We want a hand winch for people who pull a small boat or a dead car onto a trailer on their own. They crank with one hand and look at the boat, so the load must stay put whenever they let go. Letting it back down must be done by turning the handle, never by freeing a handle that can spin. While winding in, it may run back 5 mm at most on release. I want the brake to have half as much grip again as the load needs, even when any grease has dried out.

It should pull 450 kg with the rope nearly all out and 300 kg with it all wound in, at no more than 180 N on the handle. Each turn must bring in at least 30 mm. Reach is 8 m, and rope and end fitting must hold twice the 450 kg. The hook goes over bow eyes of 12 mm bar and mustn't drop off when the rope goes slack. The rope rises 25 to 35 degrees from the mounting plate. That plate is 170 x 100 mm. Its front row has an M10 bolt in the middle and an M12 bolt 25 mm to each side. Two M10 bolts, 30 mm apart, sit 113.5 mm behind that row. The foot must stay on the plate and the handle must swing past it. Keep the whole thing under 5.5 kg, so that one person can hold it up while bolting it on. It lives outdoors, in rain and salt spray.

We'd make about 20,000 a year. It's a mid-priced product, so cost matters, but not more than the brake. We're an ordinary metal goods maker with machining, welding, laser cutting, moulding, presswork and assembly. Our regular suppliers do castings, forgings, extrusions, sintered parts, springs, rubber, gear cutting, heat treatment, painting and plating.

**Design reasoning**

**What the pull does to the winch**

450 kg is 4.4 kN. I size for a fifth more, 5.3 kN (540 kg), on the first layer of rope. With the rope wound in I size for 3.3 kN.

- Drum torque: the first layer's centre is at 24.15 + 2 = 26.15 mm. 5,300 N x 26.15 mm = 139 N m. The full drum gives 3,300 x 41.5 = 137 N m, so both ends of the travel load the gears alike.
- Rope: 4 mm, 7 x 19, breaks at 11.3 kN. At 90% for the swaged end that is 10.2 kN, or 2.3 times 4.4 kN. A 3 mm rope of the same grade has 9/16 of the strength and fails the factor of two.

**How much gearing, and what holds the load**

The crank radius is 210 mm. Handle forces are at 4.4 kN, before losses.

| Choice | Result | Verdict |
|---|---|---|
| Crank straight on the drum | 115 N m / 0.21 m = 550 N | too heavy |
| One gear pair, 55:13 = 4.23 | 130 N, 38.8 mm of rope a turn | chosen |
| Two such pairs | 31 N, 9 mm a turn | too slow |
| Worm, 30:1 | 5.5 mm a turn | too slow |
| Plain ratchet and pawl | pawl must be lifted to lower; handle then takes the load | unsafe |
| Screw-and-disc brake with ratchet | holds by itself, lowers by cranking back | chosen |

**The brake**

The crank turns a nut on the pinion shaft's thread. Winding in, the nut squeezes a friction disc, a ratchet wheel and a second friction disc against a backing disc keyed to the shaft. When the handle is let go, a pawl stops the ratchet wheel and the load tightens the thread. Cranking back eases the nut and the discs slip until the load tightens it again.

- The discs are 50 mm across, with a mean friction radius of 18 mm. With linings of friction 0.4 each side gives 7.2 N mm per newton of clamping.
- The thread is Tr16 with three starts, lead 6 mm. Greased (friction 0.1), it takes 1.75 N mm per newton. Grip over need is 2 x 7.2 / (7.2 + 1.75) = 1.61.
- Dry (0.15), the thread takes 2.16 and the grip falls to 2 x 7.2 / (7.2 + 2.16) = 1.54. Linings of 0.3 would leave only 1.43, and larger discs would push the cover into its bolts. So I specify linings of 0.4 or more, with lining and dried-out thread still to be measured. Above a thread friction of about 0.18 the grip drops under 1.5. Dry steel can reach 0.25, where the thread takes 2.99 and leaves 2 x 7.2 / (7.2 + 2.99) = 1.41; that would need linings of 0.5. Worn-in discs bear at a mean radius of only (25 + 8.15) / 2 = 16.6 mm: the grip at 0.15 is then 1.51, the thread's limit about 0.16, and a thread at 0.25 would need linings of 0.54.
- Clamping force at 5.3 kN is 32.8 N m / 8.95 mm = 3.7 kN.
- Freeing the brake takes 7.0 / 8.95 = 78% of the hoisting torque, about 122 N at the grip at 5.3 kN. A single start of 2 mm lead would take 92%.
- Twenty ratchet teeth give 18 degrees. That is 3.1 mm of rope on the full drum.

With no load, a nut run back against a plain washer could jam there. A dog on the nut therefore meets a tab on the stop washer sideways after 45 degrees. The thread is timed to the shaft's flats, and on a wrong start, with new linings, the dog under the tab keeps the washer off its seat.

**Drum and rope between the cheeks**

A frame 90 mm wide stays on the plate and leaves 83 mm inside. Gear, flanges and rope clamp leave a barrel of 49 mm, or 12 turns. Four layers hold 2π x 12 x (26.15 + 30.15 + 34.15 + 38.15) = 9.7 m. Wound loosely, 10 m reaches a radius of 43.5 mm, under flanges of 71 and 73 mm.

The rope squeezes the barrel: 5,300 / (4.05 x 6) = 218 MPa in a 6 mm wall of S355. A 3 mm wall would see 436 MPa and yield. These sums count one layer; the layers wound over it under load add to the squeeze. Their share is still to be worked out, and the wall thickened if the total passes 355 MPa. Four turns must stay on; at a friction of 0.1 they leave about 430 N for the clamp.

The drum's hub turns in grease on a sleeve, which an M10 bolt clamps between the cheeks.

**Gears and shaft**

Module 2.5 with 13 pinion teeth needs profile shift against undercut, so both wheels have +0.3, at 86.5 mm centres. The tooth force is 139 N m / 70 mm = 2.0 kN. I estimate up to 560 MPa at the pinion's roots, so both gears are case-hardened. The pinion is 7.5 mm wide against the gear's 6 mm, so end float takes only a few tenths of a millimetre off the mesh at worst.

**Frame**

One pressed tray carries both cheeks, so the bearing holes can be pierced in line after forming. Bolted plates would need that alignment at assembly. The sheet area is about 0.036 m², so 3.5 mm plate weighs 1 kg. Doubling it would break the mass limit, so stiffness comes from end lips, a raised band in the floor, the sleeve and a tie bar.

**Pieces at 20,000 a year**

| Pieces | Material | Process and what it asks |
|---|---|---|
| Frame | S235 | blank, form, pierce, tap, powder coat; one thickness, round corners |
| Flanges | S355, 2 mm | blank, draw, pierce; sloping steps |
| Barrel; hub, sleeve | S355; S235 | sawn tube; hub reamed after welding |
| Ring gear, pinion | 16MnCr5 | blanked or cold-formed, hobbed, case-hardened |
| Pinion shaft | 42CrMo4 | turned from tempered bar, flats milled; thread relief |
| Bushes | sintered bronze | pressed, grooved, oil-filled; straight walls |
| Backing disc, ratchet wheel, pawl | C45 | blanked, hardened; flat |
| Stop washer | 16MnCr5 | blanked, case-hardened |
| Friction discs | fibre-reinforced bakelite, friction 0.4 or more | hot-pressed plain rings |
| Brake nut | 16MnCr5 | cold-formed; face and thread cut in one holding, then case-hardened |
| Crank socket | C10C | cold-formed |
| Pawl pivot | 23MnB4 | cold-headed, thread rolled |
| Tie bar; crank arm | 11SMnPb30; S355 | sawn and tapped; bent bar |
| Cover, latch | DC01, 1 mm | drawn; progressive die |
| Rope clamp | C45 | progressive die, hardened |
| Hook | C45 | drop-forged, hardened; one parting plane |
| Springs | 301 stainless | coiled wire |
| Grip | PP | moulded; draft |

The steel pieces that we make are zinc plated, apart from the powder-coated frame and cover and the stainless springs. Rope, thimble, ferrule, rivets, bolts, screws, nuts, washers, clips and label are bought.

**Assembly**

1. Weld the drum, ream the hub, plate, rivet on the ring gear.
2. Fit bushes and pawl pivot to the frame. Pass the shaft through the pinion and its circlip.
3. Stack the brake, run on the nut and seat the stop washer. Check that the nut grips, backs off 30 to 60 degrees and knocks on the tab. Add the pawl and its spring.
4. Fit the drum while the cheeks can still spring apart, then tie bar, cover and crank.
5. Rivet latch and spring to the hook, link the thimble through its eye and swage the rope round it. Clamp the rope's tail to the drum, wind on, and proof load.

**Check against the brief**

| Target | Verdict |
|---|---|
| 450 kg / 300 kg | sized for 540 / 336 kg; to be tested |
| 180 N on the handle | 130 N, or 137 N on the full drum, before losses; to be tested |
| 30 mm a turn | met, 38.8 mm at the least |
| 8 m reach | met, about 8.9 m |
| Holds when let go, lowers by cranking | by design, but **missed** until the brake's heat on a long lowering and the flanges under piled rope are settled |
| Run-back 5 mm | met, 3.1 mm at most |
| Brake grip 1.5 | by the sums 1.61 greased and 1.54 dry at a thread friction of 0.15 (1.51 worn in), but **missed** if the dry thread passes about 0.16, unless the linings grip better; lining and thread to be measured |
| Rope and end fitting hold twice the pull | rope 2.3 at its swaged end; ferrule and hook to be tested |
| 12 mm bow eye, hook stays on | sprung latch, about 20 mm open; to be tested |
| Rope at 25 to 35 degrees | met, about 7.5 mm over the tie bar at 25 |
| Plate and bolts | bolt pattern met; the foot, 153.5 x 90 mm, stays on the plate if the front row is 21.5 to 38 mm from its front edge, which the buyer has yet to tell us; the floor's band ends just short of 24 mm washers on the front bolts, and 6 mm further forward it would lift them by about 0.6 mm |
| Handle clears the plate | met, by about 70 mm |
| 5.5 kg | about 4.7 kg estimated; to be weighed |
| Rain and salt | to be tested |
| Cost | not costed |

Trade-offs I accept, save where something must change:

- At 5.3 kN the frame is estimated to pass its 235 MPa yield in spots at the rear washers, the rear lip and the notch beside it, with a set near 0.01 mm.
- Rated at 540 kg, the rope's factor would be only 1.9, so it is sold and labelled as a 450 kg winch. It is for pulling, not lifting.
- Below about 20 degrees a full drum's rope touches the tie bar.
- Full hand force against a jammed rope would burr the dog of a soft nut, and the burr could hold the brake open. So the nut is case-hardened, like the stop washer that it strikes. The dog is still to be tried at that force.
- Rope piled against one flange under full load may dish it. The ring gear could then slide 2.5 mm, up to the pawl pivot's head, and jam its rivets there. About 4 of its 6 mm stay in mesh, but at 560 x 6 / 4 = 840 MPa teeth could break and drop the load, so the flange must pass this as a test or be thickened.
- The dry brake warms on a long lowering and needs a pause. Nobody watching a boat will pause: it must hold after 8 m at 3.3 kN without one, or get linings that stand the heat. The load alone puts 3.3 kN x 8 m = 26 kJ into about 0.25 kg of nut, backing disc and ratchet wheel, which would warm them by some 230 °C if none escaped.

The model below has no remedy yet for the piled rope or the brake's heat, and both hold up its release. Still to be worked out are the side force of the piled rope and the sheet that bears it, the upper layers' squeeze on the barrel, and how hot the brake gets over 8 m and which linings keep their friction there.

design.py (build123d, millimetres) builds the pieces and their assembly, and ends with product, the parts list, where each made piece names the folder of its shop programs. Its other words: bodies: what moves as one, the first standing still; joins: how the copies of a body hold; joints: a tree, each at 0 in the pose drawn; after: joints that move first; holds_by: the pair that keeps a setting, or hand, or load; flexible: thin and springy; stops: copies that meet at the end of a range; couples: gears, screws, belts and cables; followers: pushed along until they touch; springs: their two ends; cables: drawn only; order: each copy with the way it comes from, and how far; show: about six seconds of the product at work; stands: false if it is held, hung or bolted down; mounted: what a wall, door or bench holds; set: formed after fitting; slack: loose by nature, but captive; in_place: wound, tied or threaded where it sits; carries: the load of its use; yearly: how many are made in a year; spec: the ratings, loads, sizes and flows of such a product; lead: screwed in along its way. Part 1 of 2:

FILE: design.py
"""Geared hand winch with an automatic load brake, 450 kg."""
from math import acos, atan2, cos, degrees, hypot, pi, radians, sin, tan

from build123d import *


def polar(radius, angle, about=(0, 0)):
    return about[0] + radius * cos(radians(angle)), about[1] + radius * sin(radians(angle))


# Gears
MODULE, GEAR_TEETH, PINION_TEETH, PRESSURE_ANGLE = 2.5, 55, 13, 20
SHIFT, BACKLASH, ROOT_R = 0.3, 0.25, 1  # both wheels are shifted out, and thinned by the backlash
GEAR_Y, GEAR_T = 31, 6
GEAR_BORE = 94
PINION_Y, PINION_T = 30, 7.5
MESH_ANGLE = -32
RIVETS, RIVET_D, RIVET_HOLE, RIVET_CIRCLE, RIVET_ANGLE = 6, 6, 6.2, 56.5, 13
RIVET_HEAD = (11.5, 1.2)  # behind the gear
RIVET_TAIL = (9, 2.5)

# Frame; places on the cheeks are (x, z)
PLATE, HALF_WIDTH, BEND_R, CORNER_R, LIP_H = 3.5, 45, 7, 10, 11
INSIDE = HALF_WIDTH - PLATE
AXLE, AXLE_HOLE, REAR, REAR_LOBE = (0, 86.5), 10.3, -18.5, 16.5
TIE, TIE_LOBE, TIE_D = (105, 72.5), 10, 12
SHAFT = polar(MODULE * ((GEAR_TEETH + PINION_TEETH) / 2 + 2 * SHIFT), MESH_ANGLE, AXLE)
FRONT, TOP = TIE[0] + TIE_LOBE, AXLE[1] + REAR_LOBE
SPARE, SPARE_D = (101.5, 30.5), 12
BAND_FROM, BAND_TO, BAND_RAMP, BAND_H, BAND_R = 48, 89, 16, 2.5, 30  # it ends short of the front bolts' washers, 24 across
MOUNT_FRONT, MOUNT_PITCH, MOUNT_MID_D, MOUNT_SIDE_D = 103.5, 25, 10.5, 13  # for M10 and M12 bolts
MOUNT_REAR = (-10, 15)  # two M10 bolts come up from below; a spanner reaches their nuts from behind, between the flanges
COVER_BOLTS = [(106, 13), (6, 18)]  # tapped M6, so that the cover comes off from outside
M6_HOLE, M6_WASHER, M10_WASHER = 6.6, 1.6, 2
LABEL_X, LABEL_SIZE = 20, (50, 65, 0.1)

# Drum; the lines are (radius, height) of each pressing's back face, with the radius at each corner
SHEET, BARREL_L = 2, 49
BARREL_D, BARREL_WALL, HUB_D, HUB_WALL, SLEEVE_D, SLEEVE_WALL = 48.3, 6, 20, 2, 16, 2.9  # the barrel's wall bears the rope's squeeze
HUB_L, HUB_BORE, HUB_HOLE = 2 * INSIDE - 0.6, 16.2, 20.3  # the hub runs in grease on the sleeve, which the axle bolt clamps
PLAIN_R, PLAIN_RIM, GEAR_FLANGE_R = 73, 10, 71
DISH = GEAR_Y - BARREL_L / 2 - SHEET
PLAIN_LINE = [(0, 3), (11, 3, 2), (15, 0, 3.5), (PLAIN_R, 0, 6), (PLAIN_R, PLAIN_RIM)]  # the boss takes in the hub's weld bead
GEAR_LINE = [(0, DISH), (41, DISH, 3), (46, 0, 5), (63, 0, 5), (66.5, 2.5, 3), (GEAR_FLANGE_R, 2.5)]
ROPE_HOLE_D, ROPE_HOLE_R, ROPE_HOLE_ANGLES = 11, 33.5, (73, 193, 253)
VENT_D, VENT_R, VENT_ANGLES = 4.5, 18.5, (42, 222)  # they drain the barrel in the plating bath
CLAMP_AT, CLAMP_ANGLE = polar(38, 164), 25
CLAMP_T, CLAMP_W, CLAMP_GAP, CLAMP_LIP, CLAMP_SQUARE = 2, 17, 0.7, 1.5, 6.6  # the web seats on the flange before the bolt can overstrain it
CLAMP_LEGS, CLAMP_SLOPE, CLAMP_BEND = 12, 43, 3
COACH_R, COACH_H, COACH_NECK, COACH_L = 7, 3.3, 2.7, 14  # short-neck coach bolt ISO 8678 M6; its tip passes the cheek with 3 mm
RIDGE_OFFSET, RIDGE_L, RIDGE_W, RIDGE_H = 20, 17, 7, 1.5
ROPE_D, ROPE_LAY, ROPE_CREASES, ROPE_TURNS, ROPE_PITCH = 4, 28, 32, 12, 4.05
ROPE_OUTER = 41.5

# Pinion shaft and bushes; lengths are measured from the middle of the frame
FLOAT, PLAY, SLIP = 0.3, 0.06, 0.15
SMALL_BORE, SMALL_SEAT, SMALL_FLANGE, SMALL_GROOVE = 14, 20, 26, 19  # groove for circlip DIN 471 20 x 1.2
LARGE_BORE, LARGE_SEAT, LARGE_FLANGE, LARGE_GROOVE = 20, 26, 32, 24.9  # groove for circlip DIN 471 26 x 1.2
BUSH_FLANGE_T, BUSH_FLAT, BUSH_PLAY, CLIP_T, GROOVE_W, GROOVE_Z = 2.5, 1, 0.3, 1.2, 1.3, PLATE + 0.4
SHOULDER = PINION_Y + PINION_T
BUSH_L = HALF_WIDTH - SHOULDER - FLOAT
NEAR_END, CENTRE_D = -HALF_WIDTH - 3, 5.5
SEAT_D, SEAT_FLATS, SEAT_Y = 18, 14, PINION_Y - 3.5  # two flats drive the pinion
RING_GROOVE = 17  # groove for circlip DIN 471 18 x 1.2, which closes round the seat and its flats; pinion and shaft are two pieces
RING_Y = PINION_Y - GROOVE_W - 0.1

# Load brake, seen from the crank's side
DISC_D, DISC_T, DISC_FLATS, LINING_T, LOOSE_BORE = 50, 4, 16.2, 2.5, 16.3
WEAR = 4  # of both linings together; the nut's counterbore and the socket leave room for it
THREAD_D, THREAD_PITCH, THREAD_LEAD, THREAD_FLANK = 16, 2, 6, 15  # Tr16 x 6 P2 to ISO 2904: three starts, right-handed, greased
THREAD_DEPTH, THREAD_TIP, RELIEF_D, RELIEF_L, RELIEF_R = 1.25, 0.7, 13.2, 6, 1  # the tip leaves 0.2 of play between the flanks
RATCHET_TEETH, RATCHET_TIP, RATCHET_ROOT, RATCHET_T = 20, 30, 26, 4
NUT_AF, NUT_L, NUT_BORE, NUT_RECESS = 27, 24, THREAD_D - THREAD_PITCH, 17
DOG_R, DOG_H, DOG_ANGLE = 10, 2.5, 45  # the nut's dog meets the stop washer's tab sideways, so it can't jam open; as the linings wear it passes under the tab
STOP_R, STOP_T, STOP_GAP = 13, 3, 1.5  # the tab is a half circle: alike either way up, and it lands on the dog if the nut is on a wrong start
END_D, END_FLATS, END_OFFSET = 13, 10, 0.5  # a wide flat, on the tab's side, and a narrow one key the stop washer one way round
RELEASE = 45  # degrees from clamped to the dog's stop, on new linings; the threads are timed to the flats and to the dog
DISC_Y = HALF_WIDTH + BUSH_FLANGE_T + FLOAT
RATCHET_Y = DISC_Y + DISC_T + LINING_T
NUT_Y = RATCHET_Y + RATCHET_T + LINING_T
STEP_Y, THREAD_Y, STOP_Y = DISC_Y + DISC_T - 0.3, NUT_Y + RELIEF_L, NUT_Y + NUT_L + STOP_GAP
FAR_END = STOP_Y + STOP_T - 0.2
TAP_DEPTH, DRILL_DEPTH = 14, 18
CATCH_ANGLE, PIVOT_OFFSET = -45, (31.5, 28)  # the holding tooth, and the pivot measured along and across its face
PIVOT_R = hypot(*PIVOT_OFFSET)
PIVOT_ANGLE = CATCH_ANGLE + degrees(atan2(PIVOT_OFFSET[1], PIVOT_OFFSET[0]))
PIVOT_AF, PIVOT_HEAD, PIVOT_THREAD, PIVOT_PIN, PIVOT_HOLE = 17, 2, 12, 8, 12.3
ECLIP_GROOVE, ECLIP_T = 7, 0.9  # groove for clip DIN 6799 7
SPRING_WASHER = (24, 8.4, 2)  # keeps the spring's coil off the pawl
PIVOT_STEP = RATCHET_Y - 0.2 - SPRING_WASHER[2] - INSIDE
PIVOT_CLIP = RATCHET_Y + RATCHET_T + 0.2 - INSIDE
PIVOT_L = PIVOT_CLIP + 2.8
PAWL_BOSS, PAWL_BORE, PAWL_BACK = 9, 8.2, 5.5
PAWL_OUTLINE = [(-5.2, -28), (0, -28), (PAWL_BACK, -20), (PAWL_BACK, 0), (-6.5, 0), (-1, -18.5)]
COIL_WIRE, COIL_R, COIL_PITCH, COIL_ANGLE, COIL_BEND = 1.2, 12, 1.5, 900, 2.4
COIL_LEG, COIL_TIP, COIL_Y, ANCHOR_D = 12, (4.5, 7.5), HALF_WIDTH + 1.7, 4
COVER_T, COVER_H, COVER_R, COVER_NOSE, COVER_BEND, COVER_CROWN, COVER_RIM, COVER_EAR, COVER_HOLE = 1, 24, 32.5, 21, 3, 7, 6, 8, 41

CRANK_R, ARM_D, ARM_BEND, ARM_IN, ARM_OUT = 210, 14, 21, 33, 117
SOCKET_D, SOCKET_L, SOCKET_DEPTH, SOCKET_AF, SOCKET_EDGE = 38, 40.5, 32.5, NUT_AF + 0.2, 6  # it seats on the nut's flange
SOCKET_SCREW, DIMPLE_DEPTH = 13.5, 2.6  # the heads of two screws seat on the socket, and their tips stand in holes in the nut
SOCKET_Y = NUT_Y + DISC_T
ARM_Y = SOCKET_Y + SOCKET_DEPTH
GRIP_WALL, GRIP_RECESS, GRIP_SCREW = 3.5, 5, (13, 3.1, 8, 4, 9)  # shoulder screw DIN 923 M6 x 4
GRIP_L, GRIP_D, GRIP_BORE, FLUTES, FLUTE_DEPTH, GUARD_D, GUARD_T = 100, 26, 14.4, 10, 1.5, 32, 3
GRIP_DRAFT, BORE_DRAFT = 1.1, 0.6  # less in the bore, which runs on the arm

# Hook, from the middle of its eye; shank and tip as (x, y, angle, width, thickness), the bowl as (angle, width, thickness)
EYE_R, EYE_BAR, EYE_BLEND, BOWL, BOWL_R = 11.8, 8.2, 5, (0, -52), 12
HOOK_SHANK = [(0, -11.5, 0, 20, 6), (-0.5, -17.5, -14, 18, 11.5), (-5, -26.5, -20, 17.5, 10.5), (-11.5, -33, -24, 18, 12), (-17.5, -40, -21, 19, 12.5)]
HOOK_BOWL = [(170, 20, 13), (190, 20.5, 13.5), (210, 21, 13.5), (230, 21, 13.5), (250, 21, 13.5), (275, 20.5, 13), (300, 19.5, 12.5), (320, 17.5, 11.5)]
HOOK_TIP = [(20, -57, 153, 14, 10), (22.5, -50, 160, 10.5, 8), (24, -45.5, 160, 8, 6.5), (24.7, -43.5, 160, 6, 5), (25.2, -42, 160, 2.5, 2)]
LUG, LUG_R, LUG_T, LUG_HOLE, LUG_POCKET = (10, -18), 4.7, 3, 4.2, 4
LATCH_T, LATCH_W, LATCH_L, LATCH_BACK, LATCH_SIDE, LATCH_EAR, LATCH_NECK = 1, 12, 34, 5, 5.5, 4.8, 5
FINE_WIRE, FINE_R, FINE_PITCH, FINE_ANGLE, FINE_LEG, FINE_LOOP, FINE_BEND, FINE_TURN = 0.7, 3.5, 0.75, 1243.5, 14, 14, 1.8, 0.6  # the latch's spring
LATCH_RIVET_D, LATCH_RIVET_HEAD, LATCH_RIVET_H = 4, 6.6, 1.2
LATCH_OPEN = 41  # degrees, until it lies on the hook's shank
THIMBLE_R, THIMBLE_L, THIMBLE_T, THIMBLE_W = 10.5, 32, 0.8, 7.5
FERRULE_L, FERRULE_W, FERRULE_H = 25, 13.5, 11
HOOK_EYE, HOOK_POSE, ROPE_POSE = (123, 10.5, 90.3), (27, 84, 18), (10, -21, -12)

UP, DOWN = (Align.CENTER, Align.CENTER, Align.MIN), (Align.CENTER, Align.CENTER, Align.MAX)


def near(at, y, angle=0):
    """A place on the cheeks' grid; its z looks toward the near side."""
    return Plane((at[0], y, at[1]), (1, 0, 0), (0, -1, 0)).location * Rot(Z=angle)


def far(at, y, angle=0):
    """The same, looking toward the crank's side."""
    return Plane((at[0], y, at[1]), (-1, 0, 0), (0, 1, 0)).location * Rot(Z=angle)


PIVOT = polar(PIVOT_R, 180 - PIVOT_ANGLE, SHAFT)
COIL_REACH, COIL_LAG = hypot(COIL_R, COIL_LEG), degrees(atan2(COIL_LEG, COIL_R))
COIL_START = CATCH_ANGLE - degrees(acos((PAWL_BACK + COIL_WIRE / 2) / COIL_REACH)) - COIL_LAG - COIL_ANGLE
ANCHOR_AT = polar((ANCHOR_D - COIL_WIRE) / 2, 270 - COIL_START + COIL_LAG, polar(COIL_REACH, 180 - COIL_START + COIL_LAG, PIVOT))


# Shapes that several pieces share

def outline(points):
    """A chain of lines; a third number rounds that corner."""
    chain = Wire.make_polygon([p[:2] for p in points], close=False)
    for x, y, radius in (p for p in points if len(p) == 3):
        chain = chain.fillet_2d(radius, [chain.vertices().sort_by_distance((x, y, 0))[0]])
    return chain


def turned(points):
    with BuildPart() as part:
        with BuildSketch(Plane.XZ):
            make_face(outline([*points, points[0][:2]]).edges())
        revolve(axis=Axis.Z)
    return part.part


def ring(outer, bore, length):
    with BuildPart() as part:
        with BuildSketch():
            Circle(outer / 2)
            Circle(bore / 2, mode=Mode.SUBTRACT)
        extrude(amount=length)
    return part.part


def dished(line):
    with BuildPart() as part:
        with BuildSketch(Plane.XZ):
            with BuildLine():
                add(outline(line))
                offset(amount=SHEET, side=Side.LEFT)
            make_face()
        revolve(axis=Axis.Z)
    return part.part


def belt(circles):
    """The face that a belt round these (x, y, radius) encloses; they are listed anticlockwise."""
    corners = []
    for (x0, y0, r0), (x1, y1, r1) in zip(circles, circles[1:] + circles[:1]):
        normal = degrees(atan2(y1 - y0, x1 - x0) - acos((r0 - r1) / hypot(x1 - x0, y1 - y0)))
        corners += [polar(r0, normal, (x0, y0)), polar(r1, normal, (x1, y1))]
    with BuildSketch() as face:
        with BuildLine():
            for a, b, c in zip(corners[::2], corners[1::2], corners[2::2] + corners[:1]):
                TangentArc(b, c, tangent=Line(a, b) % 1)
        make_face()
    return face.sketch


def flatted(diameter, across, shift=0):
    with BuildSketch() as face:
        Circle(diameter / 2)
        with Locations((0, -shift)):
            Rectangle(2 * diameter, across, mode=Mode.INTERSECT)
    return face.sketch


def keyed(diameter, flat):
    with BuildSketch() as face:
        Circle(diameter / 2)
        split(bisect_by=Plane.XZ.offset(flat), keep=Keep.BOTTOM)
    return face.sketch


def toothed(teeth):
    """An involute wheel with a tooth on +x."""
    pitch, alpha = MODULE * teeth / 2, radians(PRESSURE_ANGLE)
    base, root, tip = pitch * cos(alpha), pitch + MODULE * (SHIFT - 1.25), pitch + MODULE * (SHIFT + 1)
    half = (MODULE * (pi / 2 + 2 * SHIFT * tan(alpha)) - BACKLASH) / (2 * pitch) + tan(alpha) - alpha
    low = base if base > root + ROOT_R else root
    rolls = [(r, acos(min(base / r, 1))) for r in (low + (tip - low) * k / 4 for k in range(5))]
    flank = [(r, degrees(half - tan(a) + a)) for r, a in rolls]
    foot, middle = polar(root, flank[0][1]), polar(root, 180 / teeth)
    with BuildLine() as tooth:
        side = Spline([polar(*at) for at in flank])
        if low > root:
            Line(foot, side @ 0)
        Line(middle, foot)
        fillet(tooth.vertices().sort_by_distance((*foot, 0))[0], ROOT_R)
        mirror(about=Plane.XZ)
        Line(side @ 1, polar(tip, -flank[-1][1]))
    with BuildSketch() as face:
        make_face([Rot(Z=360 * k / teeth) * edge for k in range(teeth) for edge in tooth.edges()])
    return face.sketch


def swept(path, diameter):
    with BuildPart() as part:
        with BuildSketch(Plane(path @ 0, z_dir=path % 0)):
            Circle(diameter / 2)
        sweep(path=path)
    return part.part


def stranded(path):
    """Six strands laid right-handed along the path."""
    with BuildLine() as strands:
        for k in range(0, 360, 60):
            ThreePointArc(polar(0.42 * ROPE_D, k - 30), polar(ROPE_D / 2, k), polar(0.42 * ROPE_D, k + 30))
    count, across, sections = round(path.length / 2), Vector(0, 0, 1), []
    for k in range(count + 1):
        along = path % (k / count)
        across = (across - along * across.dot(along)).rotate(Axis((0, 0, 0), along), 360 * path.length / count / ROPE_LAY)
        sections.append(Plane(path @ (k / count), across, along) * strands.wire())
    return Solid.make_loft(sections)


# Frame

def tub(inset, height):
    """The room inside the frame's outer skin, less inset all round."""
    lag = inset * tan(atan2(BAND_H, BAND_RAMP) / 2)
    floor = outline([(REAR - 30, height), (REAR - 30, inset), (BAND_FROM - lag, inset, BAND_R - inset),
                     (BAND_FROM + BAND_RAMP - lag, BAND_H + inset, BAND_R + inset), (BAND_TO - BAND_RAMP + lag, BAND_H + inset, BAND_R + inset),
                     (BAND_TO + lag, inset, BAND_R - inset), (FRONT + 30, inset), (FRONT + 30, height), (REAR - 30, height)])
    with BuildPart() as part:
        with BuildSketch():
            with Locations(((REAR + FRONT) / 2, 0)):
                RectangleRounded(FRONT - REAR + 2 * (CORNER_R - inset), 2 * (HALF_WIDTH - inset), CORNER_R - inset)
        extrude(amount=height)
        with BuildSketch(Plane.XZ):
            make_face(floor.edges())
        extrude(amount=2 * HALF_WIDTH, both=True, mode=Mode.INTERSECT)
        low = part.edges().filter_by(lambda e: e.bounding_box().max.Z < LIP_H)
        fillet(low.filter_by(lambda e: abs(e.center().Y) > 1 or not REAR < e.center().X < FRONT), BEND_R - inset)
    return part.part


def cheek():
    with BuildSketch() as face:
        add(belt([(REAR + REAR_LOBE, AXLE[1], REAR_LOBE), (REAR + 1, 0, 1), (FRONT - 1, 0, 1), (*TIE, TIE_LOBE)]))
        with Locations(((REAR + FRONT) / 2, 0)):
            Rectangle(FRONT - REAR + 4 * CORNER_R, 2 * LIP_H)
        fillet(face.vertices().filter_by(lambda v: abs(v.Y - LIP_H) < 0.01 and REAR - 1 < v.X < FRONT + 1), 2)
    return face.sketch


BOTH_HOLES = [(AXLE, AXLE_HOLE), (TIE, M6_HOLE)]
NEAR_HOLES = [(SPARE, SPARE_D)]
FAR_HOLES = [(PIVOT, PIVOT_HOLE), (ANCHOR_AT, ANCHOR_D)]
TAPPED_HOLES = [(at, 6) for at in COVER_BOLTS]
FLOOR_HOLES = [((MOUNT_FRONT, k * MOUNT_PITCH), MOUNT_SIDE_D if k else MOUNT_MID_D) for k in (-1, 0, 1)]
FLOOR_HOLES += [((MOUNT_REAR[0], k * MOUNT_REAR[1]), MOUNT_MID_D) for k in (-1, 1)]


def bush_hole(seat):
    return Pos(SHAFT) * keyed(seat + BUSH_PLAY, (seat + BUSH_PLAY) / 2 - BUSH_FLAT)


def make_frame():
    with BuildPart() as part:
        add(tub(0, TOP + 1))
        add(tub(PLATE, TOP + 1), mode=Mode.SUBTRACT)
        with BuildSketch(Plane.XZ):
            add(cheek())
        extrude(amount=2 * HALF_WIDTH, both=True, mode=Mode.INTERSECT)
        for side, holes, seat in ((1, NEAR_HOLES, SMALL_SEAT), (-1, FAR_HOLES + TAPPED_HOLES, LARGE_SEAT)):
            with BuildSketch(Plane.XZ):
                add(bush_hole(seat))
                for at, d in BOTH_HOLES + holes:
                    with Locations(at):
                        Circle(d / 2)
            extrude(amount=side * HALF_WIDTH, mode=Mode.SUBTRACT)
        for at, d in FLOOR_HOLES:
            with Locations(at):
                Cylinder(d / 2, 2 * PLATE + 1, mode=Mode.SUBTRACT)
    return part.part


def make_tie_bar():
    with BuildPart() as part:
        Cylinder(TIE_D / 2, 2 * INSIDE)
        with Locations(Plane.XY.offset(INSIDE), Plane.YX.offset(INSIDE)):
            add(tapped_hole(), mode=Mode.SUBTRACT)
    return part.part


def tapped_hole():
    """M6, down from z = 0."""
    return turned([(0, 0), (3, 0), (3, -TAP_DEPTH), (2.5, -TAP_DEPTH), (2.5, -DRILL_DEPTH), (0, -DRILL_DEPTH - 2.5 / tan(radians(59)))])


# Drum

CLAMP_PLACE = Pos(*CLAMP_AT, SHEET) * Rot(Z=CLAMP_ANGLE)
VENTS = [(polar(VENT_R, a), VENT_D) for a in VENT_ANGLES]
DISH_HOLES = [((0, 0), HUB_HOLE), *VENTS]
PLAIN_HOLES = [*DISH_HOLES, *((polar(ROPE_HOLE_R, a), ROPE_HOLE_D) for a in ROPE_HOLE_ANGLES)]
RIVET_PLACES = [polar(RIVET_CIRCLE, RIVET_ANGLE + 360 * k / RIVETS) for k in range(RIVETS)]

def plain_pressing(line):
    """The dish with the ridge that lines up the rope clamp."""
    crown = (RIDGE_W**2 / 4 + RIDGE_H**2) / (2 * RIDGE_H)
    with BuildPart() as part:
        add(dished(line))
        for radius, mode in ((crown, Mode.ADD), (crown - SHEET, Mode.SUBTRACT)):
            with BuildPart(mode=Mode.PRIVATE) as ridge:
                with BuildSketch():
                    SlotCenterToCenter(RIDGE_L - RIDGE_W, 2 * radius, rotation=90)
                    split(bisect_by=Plane.YZ)
                revolve(axis=Axis.Y)
                split(bisect_by=Plane.XY.offset(crown - RIDGE_H - SHEET))
            add(CLAMP_PLACE * Pos(RIDGE_OFFSET, 0, RIDGE_H - crown) * ridge.part, mode=mode)
    return part.part


def neck_hole():
    with BuildSketch() as face:
        RectangleRounded(CLAMP_SQUARE, CLAMP_SQUARE, 0.6)  # for the coach bolt's neck
    return face.sketch


def flange_neck_hole():
    return Pos(CLAMP_AT) * Rot(Z=CLAMP_ANGLE) * neck_hole()


def make_plain_flange():
    with BuildPart() as part:
        add(plain_pressing(PLAIN_LINE))
        with BuildSketch():
            for at, d in PLAIN_HOLES:
                with Locations(at):
                    Circle(d / 2)
            add(flange_neck_hole())
        extrude(amount=PLAIN_RIM, mode=Mode.SUBTRACT)
    return part.part


def make_gear_flange():
    with BuildPart() as part:
        add(dished(GEAR_LINE))
        with BuildSketch():
            for at, d in DISH_HOLES:
                with Locations(at):
                    Circle(d / 2)
            with Locations(RIVET_PLACES):
                Circle(RIVET_HOLE / 2)
        extrude(amount=DISH + SHEET, mode=Mode.SUBTRACT)
    return part.part


def make_barrel():
    return ring(BARREL_D, BARREL_D - 2 * BARREL_WALL, BARREL_L)


def make_hub():
    return ring(HUB_D, HUB_BORE, HUB_L)

def make_sleeve():
    return ring(SLEEVE_D, SLEEVE_D - 2 * SLEEVE_WALL, 2 * INSIDE)


def make_ring_gear():
    with BuildPart() as part:
        with BuildSketch():
            add(Rot(Z=MESH_ANGLE) * toothed(GEAR_TEETH))
            Circle(GEAR_BORE / 2, mode=Mode.SUBTRACT)
            with Locations(RIVET_PLACES):
                Circle(RIVET_HOLE / 2, mode=Mode.SUBTRACT)
        extrude(amount=GEAR_T)
    return part.part


def make_rivet():
    (head, head_h), (tail, tail_h), grip = RIVET_HEAD, RIVET_TAIL, GEAR_T + SHEET
    with BuildPart() as part:
        add(turned([(0, -head_h), (head / 2, -head_h), (head / 2, 0), (RIVET_D / 2, 0), (RIVET_D / 2, grip),
                    (tail / 2, grip), (tail / 2, grip + tail_h), (0, grip + tail_h)]))
        fillet(part.edges().filter_by(GeomType.CIRCLE).sort_by(Axis.Z)[-1], 0.8)
    return part.part


def clamp_line():
    """The clamp's underside: a web between two crests that lie on the rope."""
    peak = ROPE_D + CLAMP_BEND * (1 / cos(radians(CLAMP_SLOPE)) - 1)
    inner, outer = ((peak - z) / tan(radians(CLAMP_SLOPE)) for z in (CLAMP_GAP, CLAMP_LIP))
    half = [(CLAMP_LEGS - inner, CLAMP_GAP, CLAMP_BEND + CLAMP_T), (CLAMP_LEGS, peak, CLAMP_BEND), (CLAMP_LEGS + outer, CLAMP_LIP)]
    return [(-x, *rest) for x, *rest in half[::-1]] + half


def make_rope_clamp():
    with BuildPart() as part:
        with BuildSketch(Plane.XZ):
            with BuildLine():
                add(outline(clamp_line()))
                offset(amount=CLAMP_T, side=Side.LEFT)
            make_face()
        extrude(amount=CLAMP_W / 2, both=True)
        extrude(neck_hole(), amount=2 * ROPE_D, mode=Mode.SUBTRACT)
    return part.part


# Drive and brake

def threaded(blank, crest, root, start):
    """The blank less the brake thread's grooves; one of them passes +x at the height start."""
    mouth = crest + (crest - root) / 10
    floor, top = THREAD_TIP / 2, THREAD_TIP / 2 + abs(mouth - root) * tan(radians(THREAD_FLANK))
    with BuildPart() as groove:
        with BuildSketch(Plane.XZ):
            Polygon((root, -floor), (mouth, -top), (mouth, top), (root, floor), align=None)
        sweep(path=coil(root, THREAD_LEAD, 360), is_frenet=True)
    box = blank.bounding_box()
    with BuildPart() as part:
        add(blank)
        for k in range(round((box.min.Z - THREAD_LEAD - start) / THREAD_PITCH), round((box.max.Z - start) / THREAD_PITCH) + 1):
            add(Pos(Z=start + k * THREAD_PITCH) * groove.part, mode=Mode.SUBTRACT)
    return part.part


def make_pinion_shaft():
    small, large, crest, neck = (d / 2 for d in (SMALL_BORE - PLAY, LARGE_BORE - PLAY, THREAD_D, RELIEF_D))
    end, relief = END_D / 2, NUT_Y + RELIEF_L / 2
    screw = turned([(0, relief), (neck, relief), (crest, THREAD_Y), (crest, STOP_Y - crest + end), (end, STOP_Y), (end, FAR_END), (0, FAR_END)])
    with BuildPart() as part:
        add(turned([(0, NEAR_END + CENTRE_D / 2), (CENTRE_D / 2, NEAR_END), (small - 0.5, NEAR_END), (small, NEAR_END + 0.5),
                    (small, SEAT_Y - 1.5), (SEAT_D / 2, SEAT_Y), (SEAT_D / 2, SHOULDER), (large, SHOULDER), (large, STEP_Y),
                    (crest, STEP_Y), (crest, NUT_Y), (neck, NUT_Y, RELIEF_R), (neck, relief), (0, relief)]))
        add(threaded(screw, crest, crest - THREAD_DEPTH, STOP_Y))
        with Locations((0, 0, RING_Y)):
            add(ring(LARGE_BORE, RING_GROOVE, GROOVE_W), mode=Mode.SUBTRACT)
        for across, shift, start, stop in ((SEAT_FLATS, 0, SEAT_Y - 2, SHOULDER), (DISC_FLATS, 0, DISC_Y, STEP_Y), (END_FLATS, END_OFFSET, STOP_Y, FAR_END)):
            with BuildSketch(Plane.XY.offset(start)):
                Circle(LARGE_BORE)
                with Locations((0, -shift)):
                    Rectangle(3 * LARGE_BORE, across, mode=Mode.SUBTRACT)
            extrude(amount=stop - start, mode=Mode.SUBTRACT)
        with Locations((0, 0, FAR_END)):
            add(tapped_hole(), mode=Mode.SUBTRACT)
    return part.part


def pinion_hole():
    return flatted(SEAT_D + SLIP, SEAT_FLATS + SLIP)


def make_pinion():
    with BuildPart() as part:
        with BuildSketch():
            add(toothed(PINION_TEETH))
            add(pinion_hole(), mode=Mode.SUBTRACT)
        extrude(amount=PINION_T)
    return part.part


def bush_blank(bore, seat, flange):
    with BuildPart() as part:
        with BuildSketch():
            add(keyed(seat, seat / 2 - BUSH_FLAT))  # the flat keeps it from turning
        extrude(amount=-BUSH_L)
        rim, edge = flange / 2, BUSH_FLANGE_T - 0.4
        add(turned([(0, 0), (rim, 0), (rim, edge), (rim - 0.2, edge), (rim - 0.6, BUSH_FLANGE_T), (0, BUSH_FLANGE_T)]))
        Cylinder(bore / 2, 4 * BUSH_L, mode=Mode.SUBTRACT)
    return part.part


def bush(bore, seat, flange, groove):
    with BuildPart() as part:
        add(bush_blank(bore, seat, flange))
        with Locations((0, 0, -GROOVE_Z - GROOVE_W)):
            add(ring(flange, groove, GROOVE_W), mode=Mode.SUBTRACT)
    return part.part


def make_small_bush():
    return bush(SMALL_BORE, SMALL_SEAT, SMALL_FLANGE, SMALL_GROOVE)


def make_large_bush():
    return bush(LARGE_BORE, LARGE_SEAT, LARGE_FLANGE, LARGE_GROOVE)


def disc_hole():
    return flatted(LARGE_BORE + SLIP, DISC_FLATS + SLIP)


def make_backing_disc():
    with BuildPart() as part:
        with BuildSketch():
            Circle(DISC_D / 2)
            add(disc_hole(), mode=Mode.SUBTRACT)
        extrude(amount=DISC_T)
    return part.part


def make_friction_disc():
    return ring(DISC_D, LOOSE_BORE, LINING_T)


def ratchet_face():
    with BuildSketch() as face:
        Polygon(*(polar(r, 360 * k / RATCHET_TEETH) for k in range(RATCHET_TEETH) for r in (RATCHET_TIP, RATCHET_ROOT)), align=None)
        fillet(face.vertices(), 0.4)
    return face.sketch


def make_ratchet_wheel():
    with BuildPart() as part:
        with BuildSketch():
            add(ratchet_face())
            Circle(LOOSE_BORE / 2, mode=Mode.SUBTRACT)
        extrude(amount=RATCHET_T)
    return part.part


def pawl_face():
    with BuildSketch() as face:
        Polygon(*PAWL_OUTLINE, align=None)
        Circle(PAWL_BOSS)
        fillet(face.vertices().filter_by(lambda v: -25 < v.Y < -1), 3)
        fillet(face.vertices().filter_by(lambda v: v.Y < -25), 0.5)
    return face.sketch


def make_pawl():
    with BuildPart() as part:
        with BuildSketch():
            add(pawl_face())
            Circle(PAWL_BORE / 2, mode=Mode.SUBTRACT)
        extrude(amount=RATCHET_T)
    return part.part


def make_pawl_pivot():
    pin, groove, thread = PIVOT_PIN / 2, ECLIP_GROOVE / 2, PIVOT_THREAD / 2
    with BuildPart() as part:
        add(turned([(0, 0), (thread, 0), (thread, PIVOT_STEP), (pin, PIVOT_STEP), (pin, PIVOT_CLIP), (groove, PIVOT_CLIP),
                    (groove, PIVOT_CLIP + ECLIP_T + 0.05), (pin, PIVOT_CLIP + ECLIP_T + 0.05), (pin, PIVOT_L), (0, PIVOT_L)]))
        with BuildSketch():
            RegularPolygon(PIVOT_AF / 2, 6, major_radius=False)
        extrude(amount=-PIVOT_HEAD)
    return part.part


def coil(radius, pitch, angle):
    return Edge.make_helix(pitch, pitch * angle / 360, radius)


def make_pawl_spring():
    turns = coil(COIL_R, COIL_PITCH, COIL_ANGLE)
    with BuildLine() as path:
        FilletPolyline((COIL_R, -COIL_LEG, -COIL_TIP[0]), (COIL_R, -COIL_LEG, 0), turns @ 0, radius=COIL_BEND)
        add(turns)
        knee = turns @ 1 + Vector(polar(COIL_LEG, COIL_ANGLE + 90))
        FilletPolyline(turns @ 1, knee, knee + (0, 0, COIL_TIP[1]), radius=COIL_BEND)
    return swept(path.wire(), COIL_WIRE)


NUT_GROOVE = STOP_Y - NUT_Y + THREAD_PITCH / 2 - THREAD_LEAD * RELEASE / 360  # where it passes +x, over a ridge of the shaft's thread


def make_brake_nut():
    bore, point = M6_HOLE / 2, M6_HOLE / 2 / tan(radians(59))
    with BuildPart() as part:
        with BuildSketch():
            Circle(DISC_D / 2)
        extrude(amount=DISC_T)
        with BuildSketch():
            RegularPolygon(NUT_AF / 2, 6, major_radius=False)
        extrude(amount=NUT_L)
        with BuildSketch(Plane.XY.offset(NUT_L)):
            RegularPolygon(NUT_AF / 2, 6, major_radius=False)
            Circle(DOG_R, mode=Mode.SUBTRACT)
            Polygon((0, 0), polar(NUT_AF, -DOG_ANGLE), (NUT_AF, 0), align=None, mode=Mode.INTERSECT)
        extrude(amount=DOG_H)
        Cylinder(NUT_BORE / 2, NUT_L, align=UP, mode=Mode.SUBTRACT)
        Cylinder(NUT_RECESS / 2, WEAR, align=UP, mode=Mode.SUBTRACT)
        with Locations(*(Pos(Z=DISC_T + SOCKET_SCREW) * Rot(X=a) * Pos(Z=NUT_AF / 2) for a in (90, -90))):
            add(turned([(0, 0), (bore, 0), (bore, -DIMPLE_DEPTH), (0, -DIMPLE_DEPTH - point)]), mode=Mode.SUBTRACT)
    return threaded(part.part, NUT_BORE / 2, NUT_BORE / 2 + THREAD_DEPTH, NUT_GROOVE)


def stop_face():
    with BuildSketch() as face:
        Circle(STOP_R)
        split(bisect_by=Plane.XZ, keep=Keep.BOTTOM)
        Circle(DOG_R - 0.3)
        fillet(face.vertices(), 0.6)
    return face.sketch


def stop_hole():
    return flatted(END_D + SLIP, END_FLATS + SLIP, END_OFFSET)


def make_stop_washer():
    with BuildPart() as part:
        with BuildSketch():
            add(stop_face())
            add(stop_hole(), mode=Mode.SUBTRACT)
        extrude(amount=STOP_T)
    return part.part


COVER_SCREWS = [(SHAFT[0] - x, z - SHAFT[1]) for x, z in (TIE, *COVER_BOLTS)]


def cover_plan(grow):
    return belt([(0, 0, COVER_R + grow), (*polar(PIVOT_R, PIVOT_ANGLE), COVER_NOSE + grow)])


def cover_rim():
    top, front, rear = ((*at, COVER_EAR) for at in COVER_SCREWS)
    wide, nose = (0, 0, COVER_R + COVER_RIM), (*polar(PIVOT_R, PIVOT_ANGLE), COVER_NOSE + COVER_RIM)
    return belt([top, front, wide, rear, nose, wide])


def cover_pressing(rim):
    with BuildPart() as part:
        for grow, mode in ((COVER_T, Mode.ADD), (0, Mode.SUBTRACT)):
            with BuildPart(mode=mode) as hat:
                extrude(cover_plan(grow), amount=COVER_H - COVER_T + grow)
                with Locations((0, 0, grow)):
                    Box(300, 300, 5, align=DOWN)
                fillet(hat.edges().group_by(Axis.Z)[-1], COVER_CROWN + grow)
                fillet(hat.faces().filter_by(Plane.XY).sort_by(Axis.Z)[1].inner_wires()[0].edges(), COVER_BEND + COVER_T - grow)
        extrude(rim, amount=COVER_H, mode=Mode.INTERSECT)
    return part.part


def make_brake_cover():
    with BuildPart() as part:
        add(cover_pressing(cover_rim()))
        with BuildSketch():
            Circle(COVER_HOLE / 2)
            with Locations(COVER_SCREWS):
                Circle(M6_HOLE / 2)
        extrude(amount=COVER_H, mode=Mode.SUBTRACT)
    return part.part


# Crank

def make_crank_socket():
    with BuildPart() as part:
        add(ring(SOCKET_D, ARM_D + 0.2, SOCKET_L))
        chamfer(part.faces().sort_by(Axis.Z)[-1].outer_wire().edges(), SOCKET_EDGE)
        with BuildSketch():
            RegularPolygon(SOCKET_AF / 2, 6, major_radius=False)
        extrude(amount=SOCKET_DEPTH, mode=Mode.SUBTRACT)
        with Locations((0, 0, SOCKET_SCREW)):
            Cylinder(3, 2 * SOCKET_D, rotation=(90, 0, 0), mode=Mode.SUBTRACT)  # M6 through both walls
    return part.part


def make_crank_arm():
    with BuildLine() as path:
        FilletPolyline((0, 0, 0), (0, 0, ARM_IN), (CRANK_R, 0, ARM_IN), (CRANK_R, 0, ARM_IN + ARM_OUT), radius=ARM_BEND)
    with BuildPart() as part:
        add(swept(path.wire(), ARM_D))
        with Locations((CRANK_R, 0, ARM_IN + ARM_OUT)):
            add(tapped_hole(), mode=Mode.SUBTRACT)
    return part.part


def make_grip():
    lean, flare = (GRIP_L * tan(radians(draft)) for draft in (GRIP_DRAFT, BORE_DRAFT))
    bore, floor, hole = GRIP_BORE / 2, GRIP_L - GRIP_RECESS, GRIP_SCREW[2] / 2 + 0.15
    with BuildPart() as part:
        for z, crest in ((0, GRIP_D / 2), (GRIP_L, GRIP_D / 2 - lean)):
            with BuildSketch(Plane.XY.offset(z)):
                with BuildLine():
                    Spline([polar(crest - FLUTE_DEPTH * (k % 2), 180 * k / FLUTES) for k in range(2 * FLUTES)], periodic=True)
                make_face()
        loft()
        Cone(GUARD_D / 2, GUARD_D / 2 - 0.1, GUARD_T, align=UP)
        add(turned([(0, 0), (bore + flare, 0), (bore, floor - GRIP_WALL, 0.6), (hole + 0.1, floor - GRIP_WALL), (hole, floor),
                    (bore, floor, 0.6), (bore + 0.1, GRIP_L), (0, GRIP_L)]), mode=Mode.SUBTRACT)
    return part.part


# Hook

def hook_forging():
    with BuildPart() as part:
        Torus(EYE_R, EYE_BAR / 2, rotation=(0, 0, 90))
        bowl = [(*polar(BOWL_R + w / 2, a, BOWL), a - 180, w, t) for a, w, t in HOOK_BOWL]
        for x, y, angle, width, thickness in HOOK_SHANK + bowl + HOOK_TIP:
            with BuildSketch(Plane((x, y, 0), polar(1, angle), polar(1, angle - 90))):
                Ellipse(width / 2, thickness / 2)
        loft()
        fillet(part.edges().filter_by(lambda e: e.bounding_box().min.Y > LUG[1] - LUG_R and e.bounding_box().max.Y < 0), EYE_BLEND)
        with Locations(*(Pos(LUG) * Rot(X=a) * Pos(Z=LUG_T / 2) for a in (0, 180))):
            Cone(LUG_POCKET, LUG_POCKET + 0.7, 5, align=UP, mode=Mode.SUBTRACT)  # room for the spring's coils
        with Locations(LUG):
            add(turned([(0, -LUG_T / 2), (LUG_R - 0.3, -LUG_T / 2), (LUG_R, 0), (LUG_R - 0.3, LUG_T / 2), (0, LUG_T / 2)]))
    return part.part


def make_hook():
    with BuildPart() as part:
        add(hook_forging())
        with Locations(LUG):
            Cylinder(LUG_HOLE / 2, EYE_BAR, mode=Mode.SUBTRACT)
    return part.part


def latch_side():
    with BuildSketch() as face:
        with Locations((LATCH_BACK, -LATCH_NECK)):
            Rectangle(LATCH_SIDE, LATCH_L - LATCH_NECK, align=Align.MAX)
        Polygon((LATCH_BACK - LATCH_SIDE, -2 * LATCH_NECK), (LATCH_BACK - 2 * LATCH_T, -2 * LATCH_NECK), (LATCH_BACK - 2 * LATCH_T, 0), polar(LATCH_EAR, 200), align=None)
        Circle(LATCH_EAR)
    return face.sketch


def make_latch():
    with BuildPart() as part:
        with BuildSketch(Plane.XZ.offset(LATCH_NECK)):
            with Locations((LATCH_BACK, 0)):
                RectangleRounded(4 * LATCH_SIDE, LATCH_W, 2 * LATCH_T, align=(Align.MAX, Align.CENTER))
            offset(amount=-LATCH_T, mode=Mode.SUBTRACT)
        extrude(amount=LATCH_L - LATCH_NECK)
        with BuildSketch(Plane.XY.offset(LATCH_W / 2), Plane.XY.offset(LATCH_T - LATCH_W / 2)):
            Circle(LATCH_EAR)
            with Locations((LATCH_BACK - 2 * LATCH_T, 0)):
                Rectangle(2 * LATCH_EAR, LATCH_NECK, align=Align.MAX)
        extrude(amount=-LATCH_T)
        extrude(latch_side(), amount=LATCH_W, both=True, mode=Mode.INTERSECT)
        Cylinder(LUG_HOLE / 2, 2 * LATCH_W, mode=Mode.SUBTRACT)
    return part.part


def make_latch_spring():
    """Two coils, one each side of the lug, and a loop between them that bears on the hook."""
    turns = Pos(Z=LUG_T / 2 + FINE_PITCH / 2) * coil(FINE_R, FINE_PITCH, FINE_ANGLE)
    knee = turns @ 1 + Vector(polar(FINE_LOOP, FINE_ANGLE + 90))
    with BuildLine() as path:
        Line(turns @ 0 - (0, FINE_LEG, 0), turns @ 0)
        add(turns)
        FilletPolyline(turns @ 1, knee, (knee.X, knee.Y, 0), radius=FINE_BEND)
    with BuildPart() as part:
        add(swept(path.wire(), FINE_WIRE))
        mirror(about=Plane.XY)
    return part.part

# Bought parts

def hexagon(across, height):
    with BuildPart() as part:
        with BuildSketch():
            RegularPolygon(across / 2, 6, major_radius=False)
        extrude(amount=height)
        corner, bevel = across * 0.578, across * 0.06
        add(turned([(0, 0), (across / 2, 0), (corner, bevel), (corner, height - bevel), (across / 2, height), (0, height)]), mode=Mode.INTERSECT)
    return part.part


def shank(d, length):
    return turned([(0, 0), (d / 2, 0), (d / 2, 0.6 - length), (d / 2 - 0.6, -length), (0, -length)])


def make_hex_bolt(d, length, across, height):
    return hexagon(across, height) + shank(d, length)


def make_nut(d, across, height, collar=0):
    with BuildPart() as part:
        add(hexagon(across, height))
        if collar:
            with Locations((0, 0, height)):
                Cone(across * 0.47, across * 0.4, collar, align=UP)
        Cylinder(d / 2, 4 * height, mode=Mode.SUBTRACT)
    return part.part


def make_socket_screw(length, head, height, key, edge):
    with BuildPart() as part:
        add(turned([(0, 0), (head / 2, 0), (head / 2, height - edge), (head / 2 - edge, height), (0, height)]))
        add(shank(6, length))
        with BuildSketch(Plane.XY.offset(height)):
            RegularPolygon(key / 2, 6, major_radius=False)
        extrude(amount=-0.55 * height, mode=Mode.SUBTRACT)
    return part.part


def make_axle_nut():
    """Its collar is rolled over the nylon insert."""
    with BuildPart() as part:
        add(make_nut(10, 17, 7))
        add(turned([(5, 7), (8, 7), (8, 10, 1.5), (6, 10), (6, 9.2), (5, 9.2)]))
    return part.part


def make_end_screw():
    with BuildPart() as part:
        add(make_socket_screw(12, 10.5, 3.3, 4, 2))
        Cylinder(13.6 / 2, 1.2, align=UP)
    return part.part


def make_coach_bolt():
    with BuildPart() as part:
        with BuildSketch(Plane.XZ):
            with BuildLine():
                Polyline((0, COACH_H), (0, 0), (COACH_R, 0), (COACH_R, 0.5))
                TangentArc((0, COACH_H), (COACH_R, 0.5), tangent=(1, 0))
            make_face()
        revolve(axis=Axis.Z)
        add(shank(6, COACH_L))
        Box(6.1, 6.1, COACH_NECK, align=DOWN)
    return part.part


def make_grip_screw():
    head, height, shoulder, length, threaded = GRIP_SCREW
    with BuildPart() as part:
        add(turned([(0, length + height), (head / 2, length + height), (head / 2, length), (shoulder / 2, length), (shoulder / 2, 0), (0, 0)]))
        add(shank(6, threaded))
        with Locations((0, 0, length + height)):
            Box(2 * head, 1.6, height, mode=Mode.SUBTRACT)
    return part.part

def make_latch_rivet():
    """Semi-tubular, with its hollow end rolled over."""
    shank, head, high, grip = LATCH_RIVET_D / 2, LATCH_RIVET_HEAD / 2, LATCH_RIVET_H, LATCH_W + 0.2
    return turned([(0, -1.2), (shank - 0.6, -0.4), (shank - 0.6, high, 0.8), (head, high, 0.8), (head, 0), (shank, 0),
                   (shank, -grip), (head, -grip), (head, -grip - high, 0.8), (0, -grip - high)])


def make_circlip(groove, width, lug):
    with BuildPart() as part:
        with BuildSketch():
            with Locations((0, -width / 4)):
                Circle(groove / 2 + 0.75 * width)
            with Locations((0, groove / 2 + lug / 2 - 1)):
                RectangleRounded(10, lug + 2, 1.5)
            Circle(groove / 2, mode=Mode.SUBTRACT)
            Rectangle(2, groove, align=(Align.CENTER, Align.MIN), mode=Mode.SUBTRACT)
            with Locations((-3, (groove + lug) / 2), (3, (groove + lug) / 2)):
                Circle(1, mode=Mode.SUBTRACT)
        extrude(amount=CLIP_T)
    return part.part


def make_e_clip():
    with BuildPart() as part:
        add(ring(14, ECLIP_GROOVE, ECLIP_T))
        Box(14, 5.9, 2, align=(Align.MIN, Align.CENTER, Align.MIN), mode=Mode.SUBTRACT)
    return part.part


def make_label():
    return Box(*LABEL_SIZE, align=(Align.CENTER, Align.MIN, Align.MIN))


def make_wound_rope():
    """The layers on the barrel, and the tail that comes out through the plain flange and loops under the clamp."""
    hole = Vector(*polar(ROPE_HOLE_R, ROPE_HOLE_ANGLES[-1]), SHEET + ROPE_D / 2)
    on_clamp = lambda x, y: (CLAMP_PLACE * Pos(x, y, ROPE_D / 2)).position
    with BuildLine() as tail:
        leg = Line(on_clamp(CLAMP_LEGS, -CLAMP_W), on_clamp(CLAMP_LEGS, 10))
        loop = TangentArc(leg @ 1, on_clamp(-CLAMP_LEGS, 10), tangent=leg % 1)
        leg = Line(loop @ 1, on_clamp(-CLAMP_LEGS, -10))
        curve = TangentArc(leg @ 1, hole - Vector(polar(ROPE_D, -25)), tangent=leg % 1)
        dive = TangentArc(curve @ 1, curve @ 1 + (curve % 1) * ROPE_D - (0, 0, ROPE_D), tangent=curve % 1)
        Line(dive @ 1, dive @ 1 - (0, 0, ROPE_D))
    turns = [CenterArc((0, 0), ROPE_HOLE_R + k * ROPE_PITCH / 2, ROPE_HOLE_ANGLES[0] - 15, 30) for k in (-1, 1)]  # behind the upper hole
    star = [polar(ROPE_OUTER + r, 360 * (k + half) / ROPE_CREASES) for k in range(ROPE_CREASES) for r, half in ((1.1, 0), (3.5, 0.5))]
    strands = Solid.extrude_linear_with_rotation(Face(Wire.make_polygon(star)), (0, 0, 0), (0, 0, -BARREL_L), 180)
    with BuildPart() as part:
        with BuildSketch(Plane.XZ) as layers:
            with Locations((BARREL_D / 2, -ROPE_D / 2)):
                Rectangle(ROPE_OUTER - BARREL_D / 2 + 0.5, BARREL_L - ROPE_D, align=(Align.MIN, Align.MAX))
            chamfer(layers.vertices().group_by(Axis.X)[0], ROPE_D / 2)
            with Locations((ROPE_OUTER, -BARREL_L / 2)):
                with GridLocations(0, ROPE_PITCH, 1, ROPE_TURNS):
                    Circle(ROPE_D / 2)
        revolve(axis=Axis.Z)
        add([stranded(tail.wire()), *(Pos(Z=-ROPE_D / 2 - 0.1) * stranded(turn) for turn in turns)])
        with Locations(CLAMP_AT):
            Cylinder(COACH_R + 0.2, COACH_H + 0.2, mode=Mode.SUBTRACT, align=DOWN)  # the turns ride over the bolt's head
        add(strands + Solid.make_cylinder(PLAIN_R, PLAIN_RIM), mode=Mode.INTERSECT)  # creases the top layer
    return part.part


def rope_loop():
    """Two straight legs and the crown between them; the thimble's point lies toward -x."""
    spread = degrees(atan2(THIMBLE_R - ROPE_D / 2, THIMBLE_L))
    heel = polar(THIMBLE_R, 90 + spread)
    point = heel[0] - (heel[1] - ROPE_D / 2 - 0.05) / tan(radians(spread))
    return point, heel, spread


def make_rope_eye():
    point, heel, _ = rope_loop()
    leg = [(point - FERRULE_L, ROPE_D / 2 + 0.05), (point, ROPE_D / 2 + 0.05), heel]
    with BuildLine() as path:
        FilletPolyline(*leg, radius=8)
        ThreePointArc(heel, (THIMBLE_R, 0), (heel[0], -heel[1]))
        FilletPolyline(*((x, -y) for x, y in leg), radius=8)
    return stranded(path.wire())


def make_thimble():
    point, heel, spread = rope_loop()
    start = polar(3, spread, (point, ROPE_D / 2 + 0.05))
    with BuildLine() as path:
        Line(start, heel)
        ThreePointArc(heel, (THIMBLE_R, 0), (heel[0], -heel[1]))
        Line((heel[0], -heel[1]), (start[0], -start[1]))
    r = ROPE_D / 2
    with BuildPart() as part:
        with BuildSketch(Plane(start, (0, 0, 1), polar(1, spread))):
            with BuildLine():
                flare = polar(r, 160)
                add(Wire([Edge.make_line((-THIMBLE_W / 2 + THIMBLE_T, -1.8), flare), Edge.make_three_point_arc(flare, (0, r), (-flare[0], flare[1])),
                          Edge.make_line((-flare[0], flare[1]), (THIMBLE_W / 2 - THIMBLE_T, -1.8))]))
                offset(amount=THIMBLE_T, side=Side.LEFT)
            make_face()
        sweep(path=path.wire())
    return part.part


def make_ferrule():
    point = rope_loop()[0]
    with BuildPart() as part:
        with BuildSketch(Plane.YZ.offset(point - 1.5)):
            SlotOverall(FERRULE_W, FERRULE_H)
            with GridLocations(ROPE_D + 0.1, 0, 2, 1):
                Circle(ROPE_D / 2, mode=Mode.SUBTRACT)
        extrude(amount=1.5 - FERRULE_L)
        with BuildSketch(Plane.YZ.offset(point - 1.5)):
            SlotOverall(FERRULE_W - 2, FERRULE_H - 2)
        extrude(amount=-1.5, mode=Mode.SUBTRACT)  # the mouth, which the press leaves open
    return part.part


HOOK = Pos(HOOK_EYE) * Rot(Z=HOOK_POSE[0]) * Rot(X=HOOK_POSE[1]) * Rot(Z=HOOK_POSE[2])
LATCH = HOOK * Pos(LUG)
PAWL_SPRING, LATCH_SPRING = far(PIVOT, COIL_Y, COIL_START), LATCH * Rot(Z=FINE_TURN)
BAR = (HOOK * Pos(polar(EYE_R, 175))).position
EYE = Pos(BAR) * Rot(Z=ROPE_POSE[0]) * Rot(Y=ROPE_POSE[1]) * Rot(X=ROPE_POSE[2]) * Pos(ROPE_D / 2 + THIMBLE_T + EYE_BAR / 2 - THIMBLE_R + 0.1, 0, 0)
PLAIN = near(AXLE, -BARREL_L / 2)
PINION_TURN = -MESH_ANGLE + 180 / PINION_TEETH
CRANK_TURN = PINION_TURN - RELEASE
CRANK = far(SHAFT, ARM_Y, CRANK_TURN) * Pos(CRANK_R, 0, ARM_IN + ARM_OUT)
SOCKET = far(SHAFT, SOCKET_Y, CRANK_TURN)

if __name__ == "__main__":
    washer, rivet, lining = ring(12, 6.4, M6_WASHER), make_rivet(), make_friction_disc()
    tie_screw, cap_screw = make_hex_bolt(6, 16, 10, 4), make_socket_screw(8, 10, 6, 5, 0.5)
    cover_bolt, axle_washer = make_hex_bolt(6, 8, 10, 4), ring(20, 10.5, M10_WASHER)
    on_cover = HALF_WIDTH + COVER_T
    assembly = Compound(children=[
        Location() * make_frame(),  # Frame-1
        near((LABEL_X, BEND_R), -HALF_WIDTH) * make_label(),  # Label-1
        near(TIE, 0) * make_tie_bar(),  # Tie bar-1
        near(TIE, -HALF_WIDTH) * washer,  # Washer-1
        *[far(at, on_cover) * washer for at in (TIE, *COVER_BOLTS)],  # Washer
        near(TIE, -HALF_WIDTH - M6_WASHER, 30) * tie_screw,  # Tie screw-1
        far(TIE, on_cover + M6_WASHER) * tie_screw,  # Tie screw-2
        near(AXLE, INSIDE) * make_sleeve(),  # Sleeve-1
        far(AXLE, HALF_WIDTH + M10_WASHER) * make_hex_bolt(10, 110, 16, 6.4),  # Axle bolt-1
        near(AXLE, -HALF_WIDTH) * axle_washer,  # Axle washer-1
        far(AXLE, HALF_WIDTH) * axle_washer,  # Axle washer-2
        near(AXLE, -HALF_WIDTH - M10_WASHER, -10) * make_axle_nut(),  # Axle nut-1
        near(AXLE, HUB_L / 2) * make_hub(),  # Hub-1
        near(AXLE, BARREL_L / 2) * make_barrel(),  # Barrel-1
        PLAIN * make_plain_flange(),  # Plain flange-1
        near(AXLE, GEAR_Y) * make_gear_flange(),  # Gear flange-1
        near(AXLE, GEAR_Y + GEAR_T) * make_ring_gear(),  # Ring gear-1
        *[near(AXLE, GEAR_Y + GEAR_T) * Pos(at) * rivet for at in RIVET_PLACES],  # Rivet
        PLAIN * make_wound_rope(),  # Wound rope-1
        PLAIN * CLAMP_PLACE * make_rope_clamp(),  # Rope clamp-1
        PLAIN * CLAMP_PLACE * Pos(Z=-SHEET) * Rot(X=180) * make_coach_bolt(),  # Clamp bolt-1
        PLAIN * CLAMP_PLACE * Pos(Z=CLAMP_GAP + CLAMP_T) * make_nut(6, 10, 5.2, 1.8),  # Clamp nut-1
        near(SHAFT, -HALF_WIDTH) * make_small_bush(),  # Small bush-1
        far(SHAFT, HALF_WIDTH) * make_large_bush(),  # Large bush-1
        far(SHAFT, GROOVE_Z - HALF_WIDTH, 180) * make_circlip(SMALL_GROOVE, 2.6, 4),  # Small circlip-1
        near(SHAFT, HALF_WIDTH - GROOVE_Z, 180) * make_circlip(LARGE_GROOVE, 3.1, 4.5),  # Large circlip-1
        far(SHAFT, 0, PINION_TURN) * make_pinion_shaft(),  # Pinion shaft-1
        far(SHAFT, PINION_Y, PINION_TURN) * make_pinion(),  # Pinion-1
        far(SHAFT, RING_Y, PINION_TURN + 90) * make_circlip(RING_GROOVE, 2.4, 3.9),  # Snap ring-1
        far(SHAFT, DISC_Y, PINION_TURN) * make_backing_disc(),  # Backing disc-1
        *[far(SHAFT, y) * lining for y in (RATCHET_Y - LINING_T, RATCHET_Y + RATCHET_T)],  # Friction disc
        far(SHAFT, RATCHET_Y, CATCH_ANGLE) * make_ratchet_wheel(),  # Ratchet wheel-1
        far(SHAFT, NUT_Y, CRANK_TURN) * make_brake_nut(),  # Brake nut-1
        far(SHAFT, STOP_Y, PINION_TURN) * make_stop_washer(),  # Stop washer-1
        far(SHAFT, STOP_Y + STOP_T) * make_end_screw(),  # End screw-1
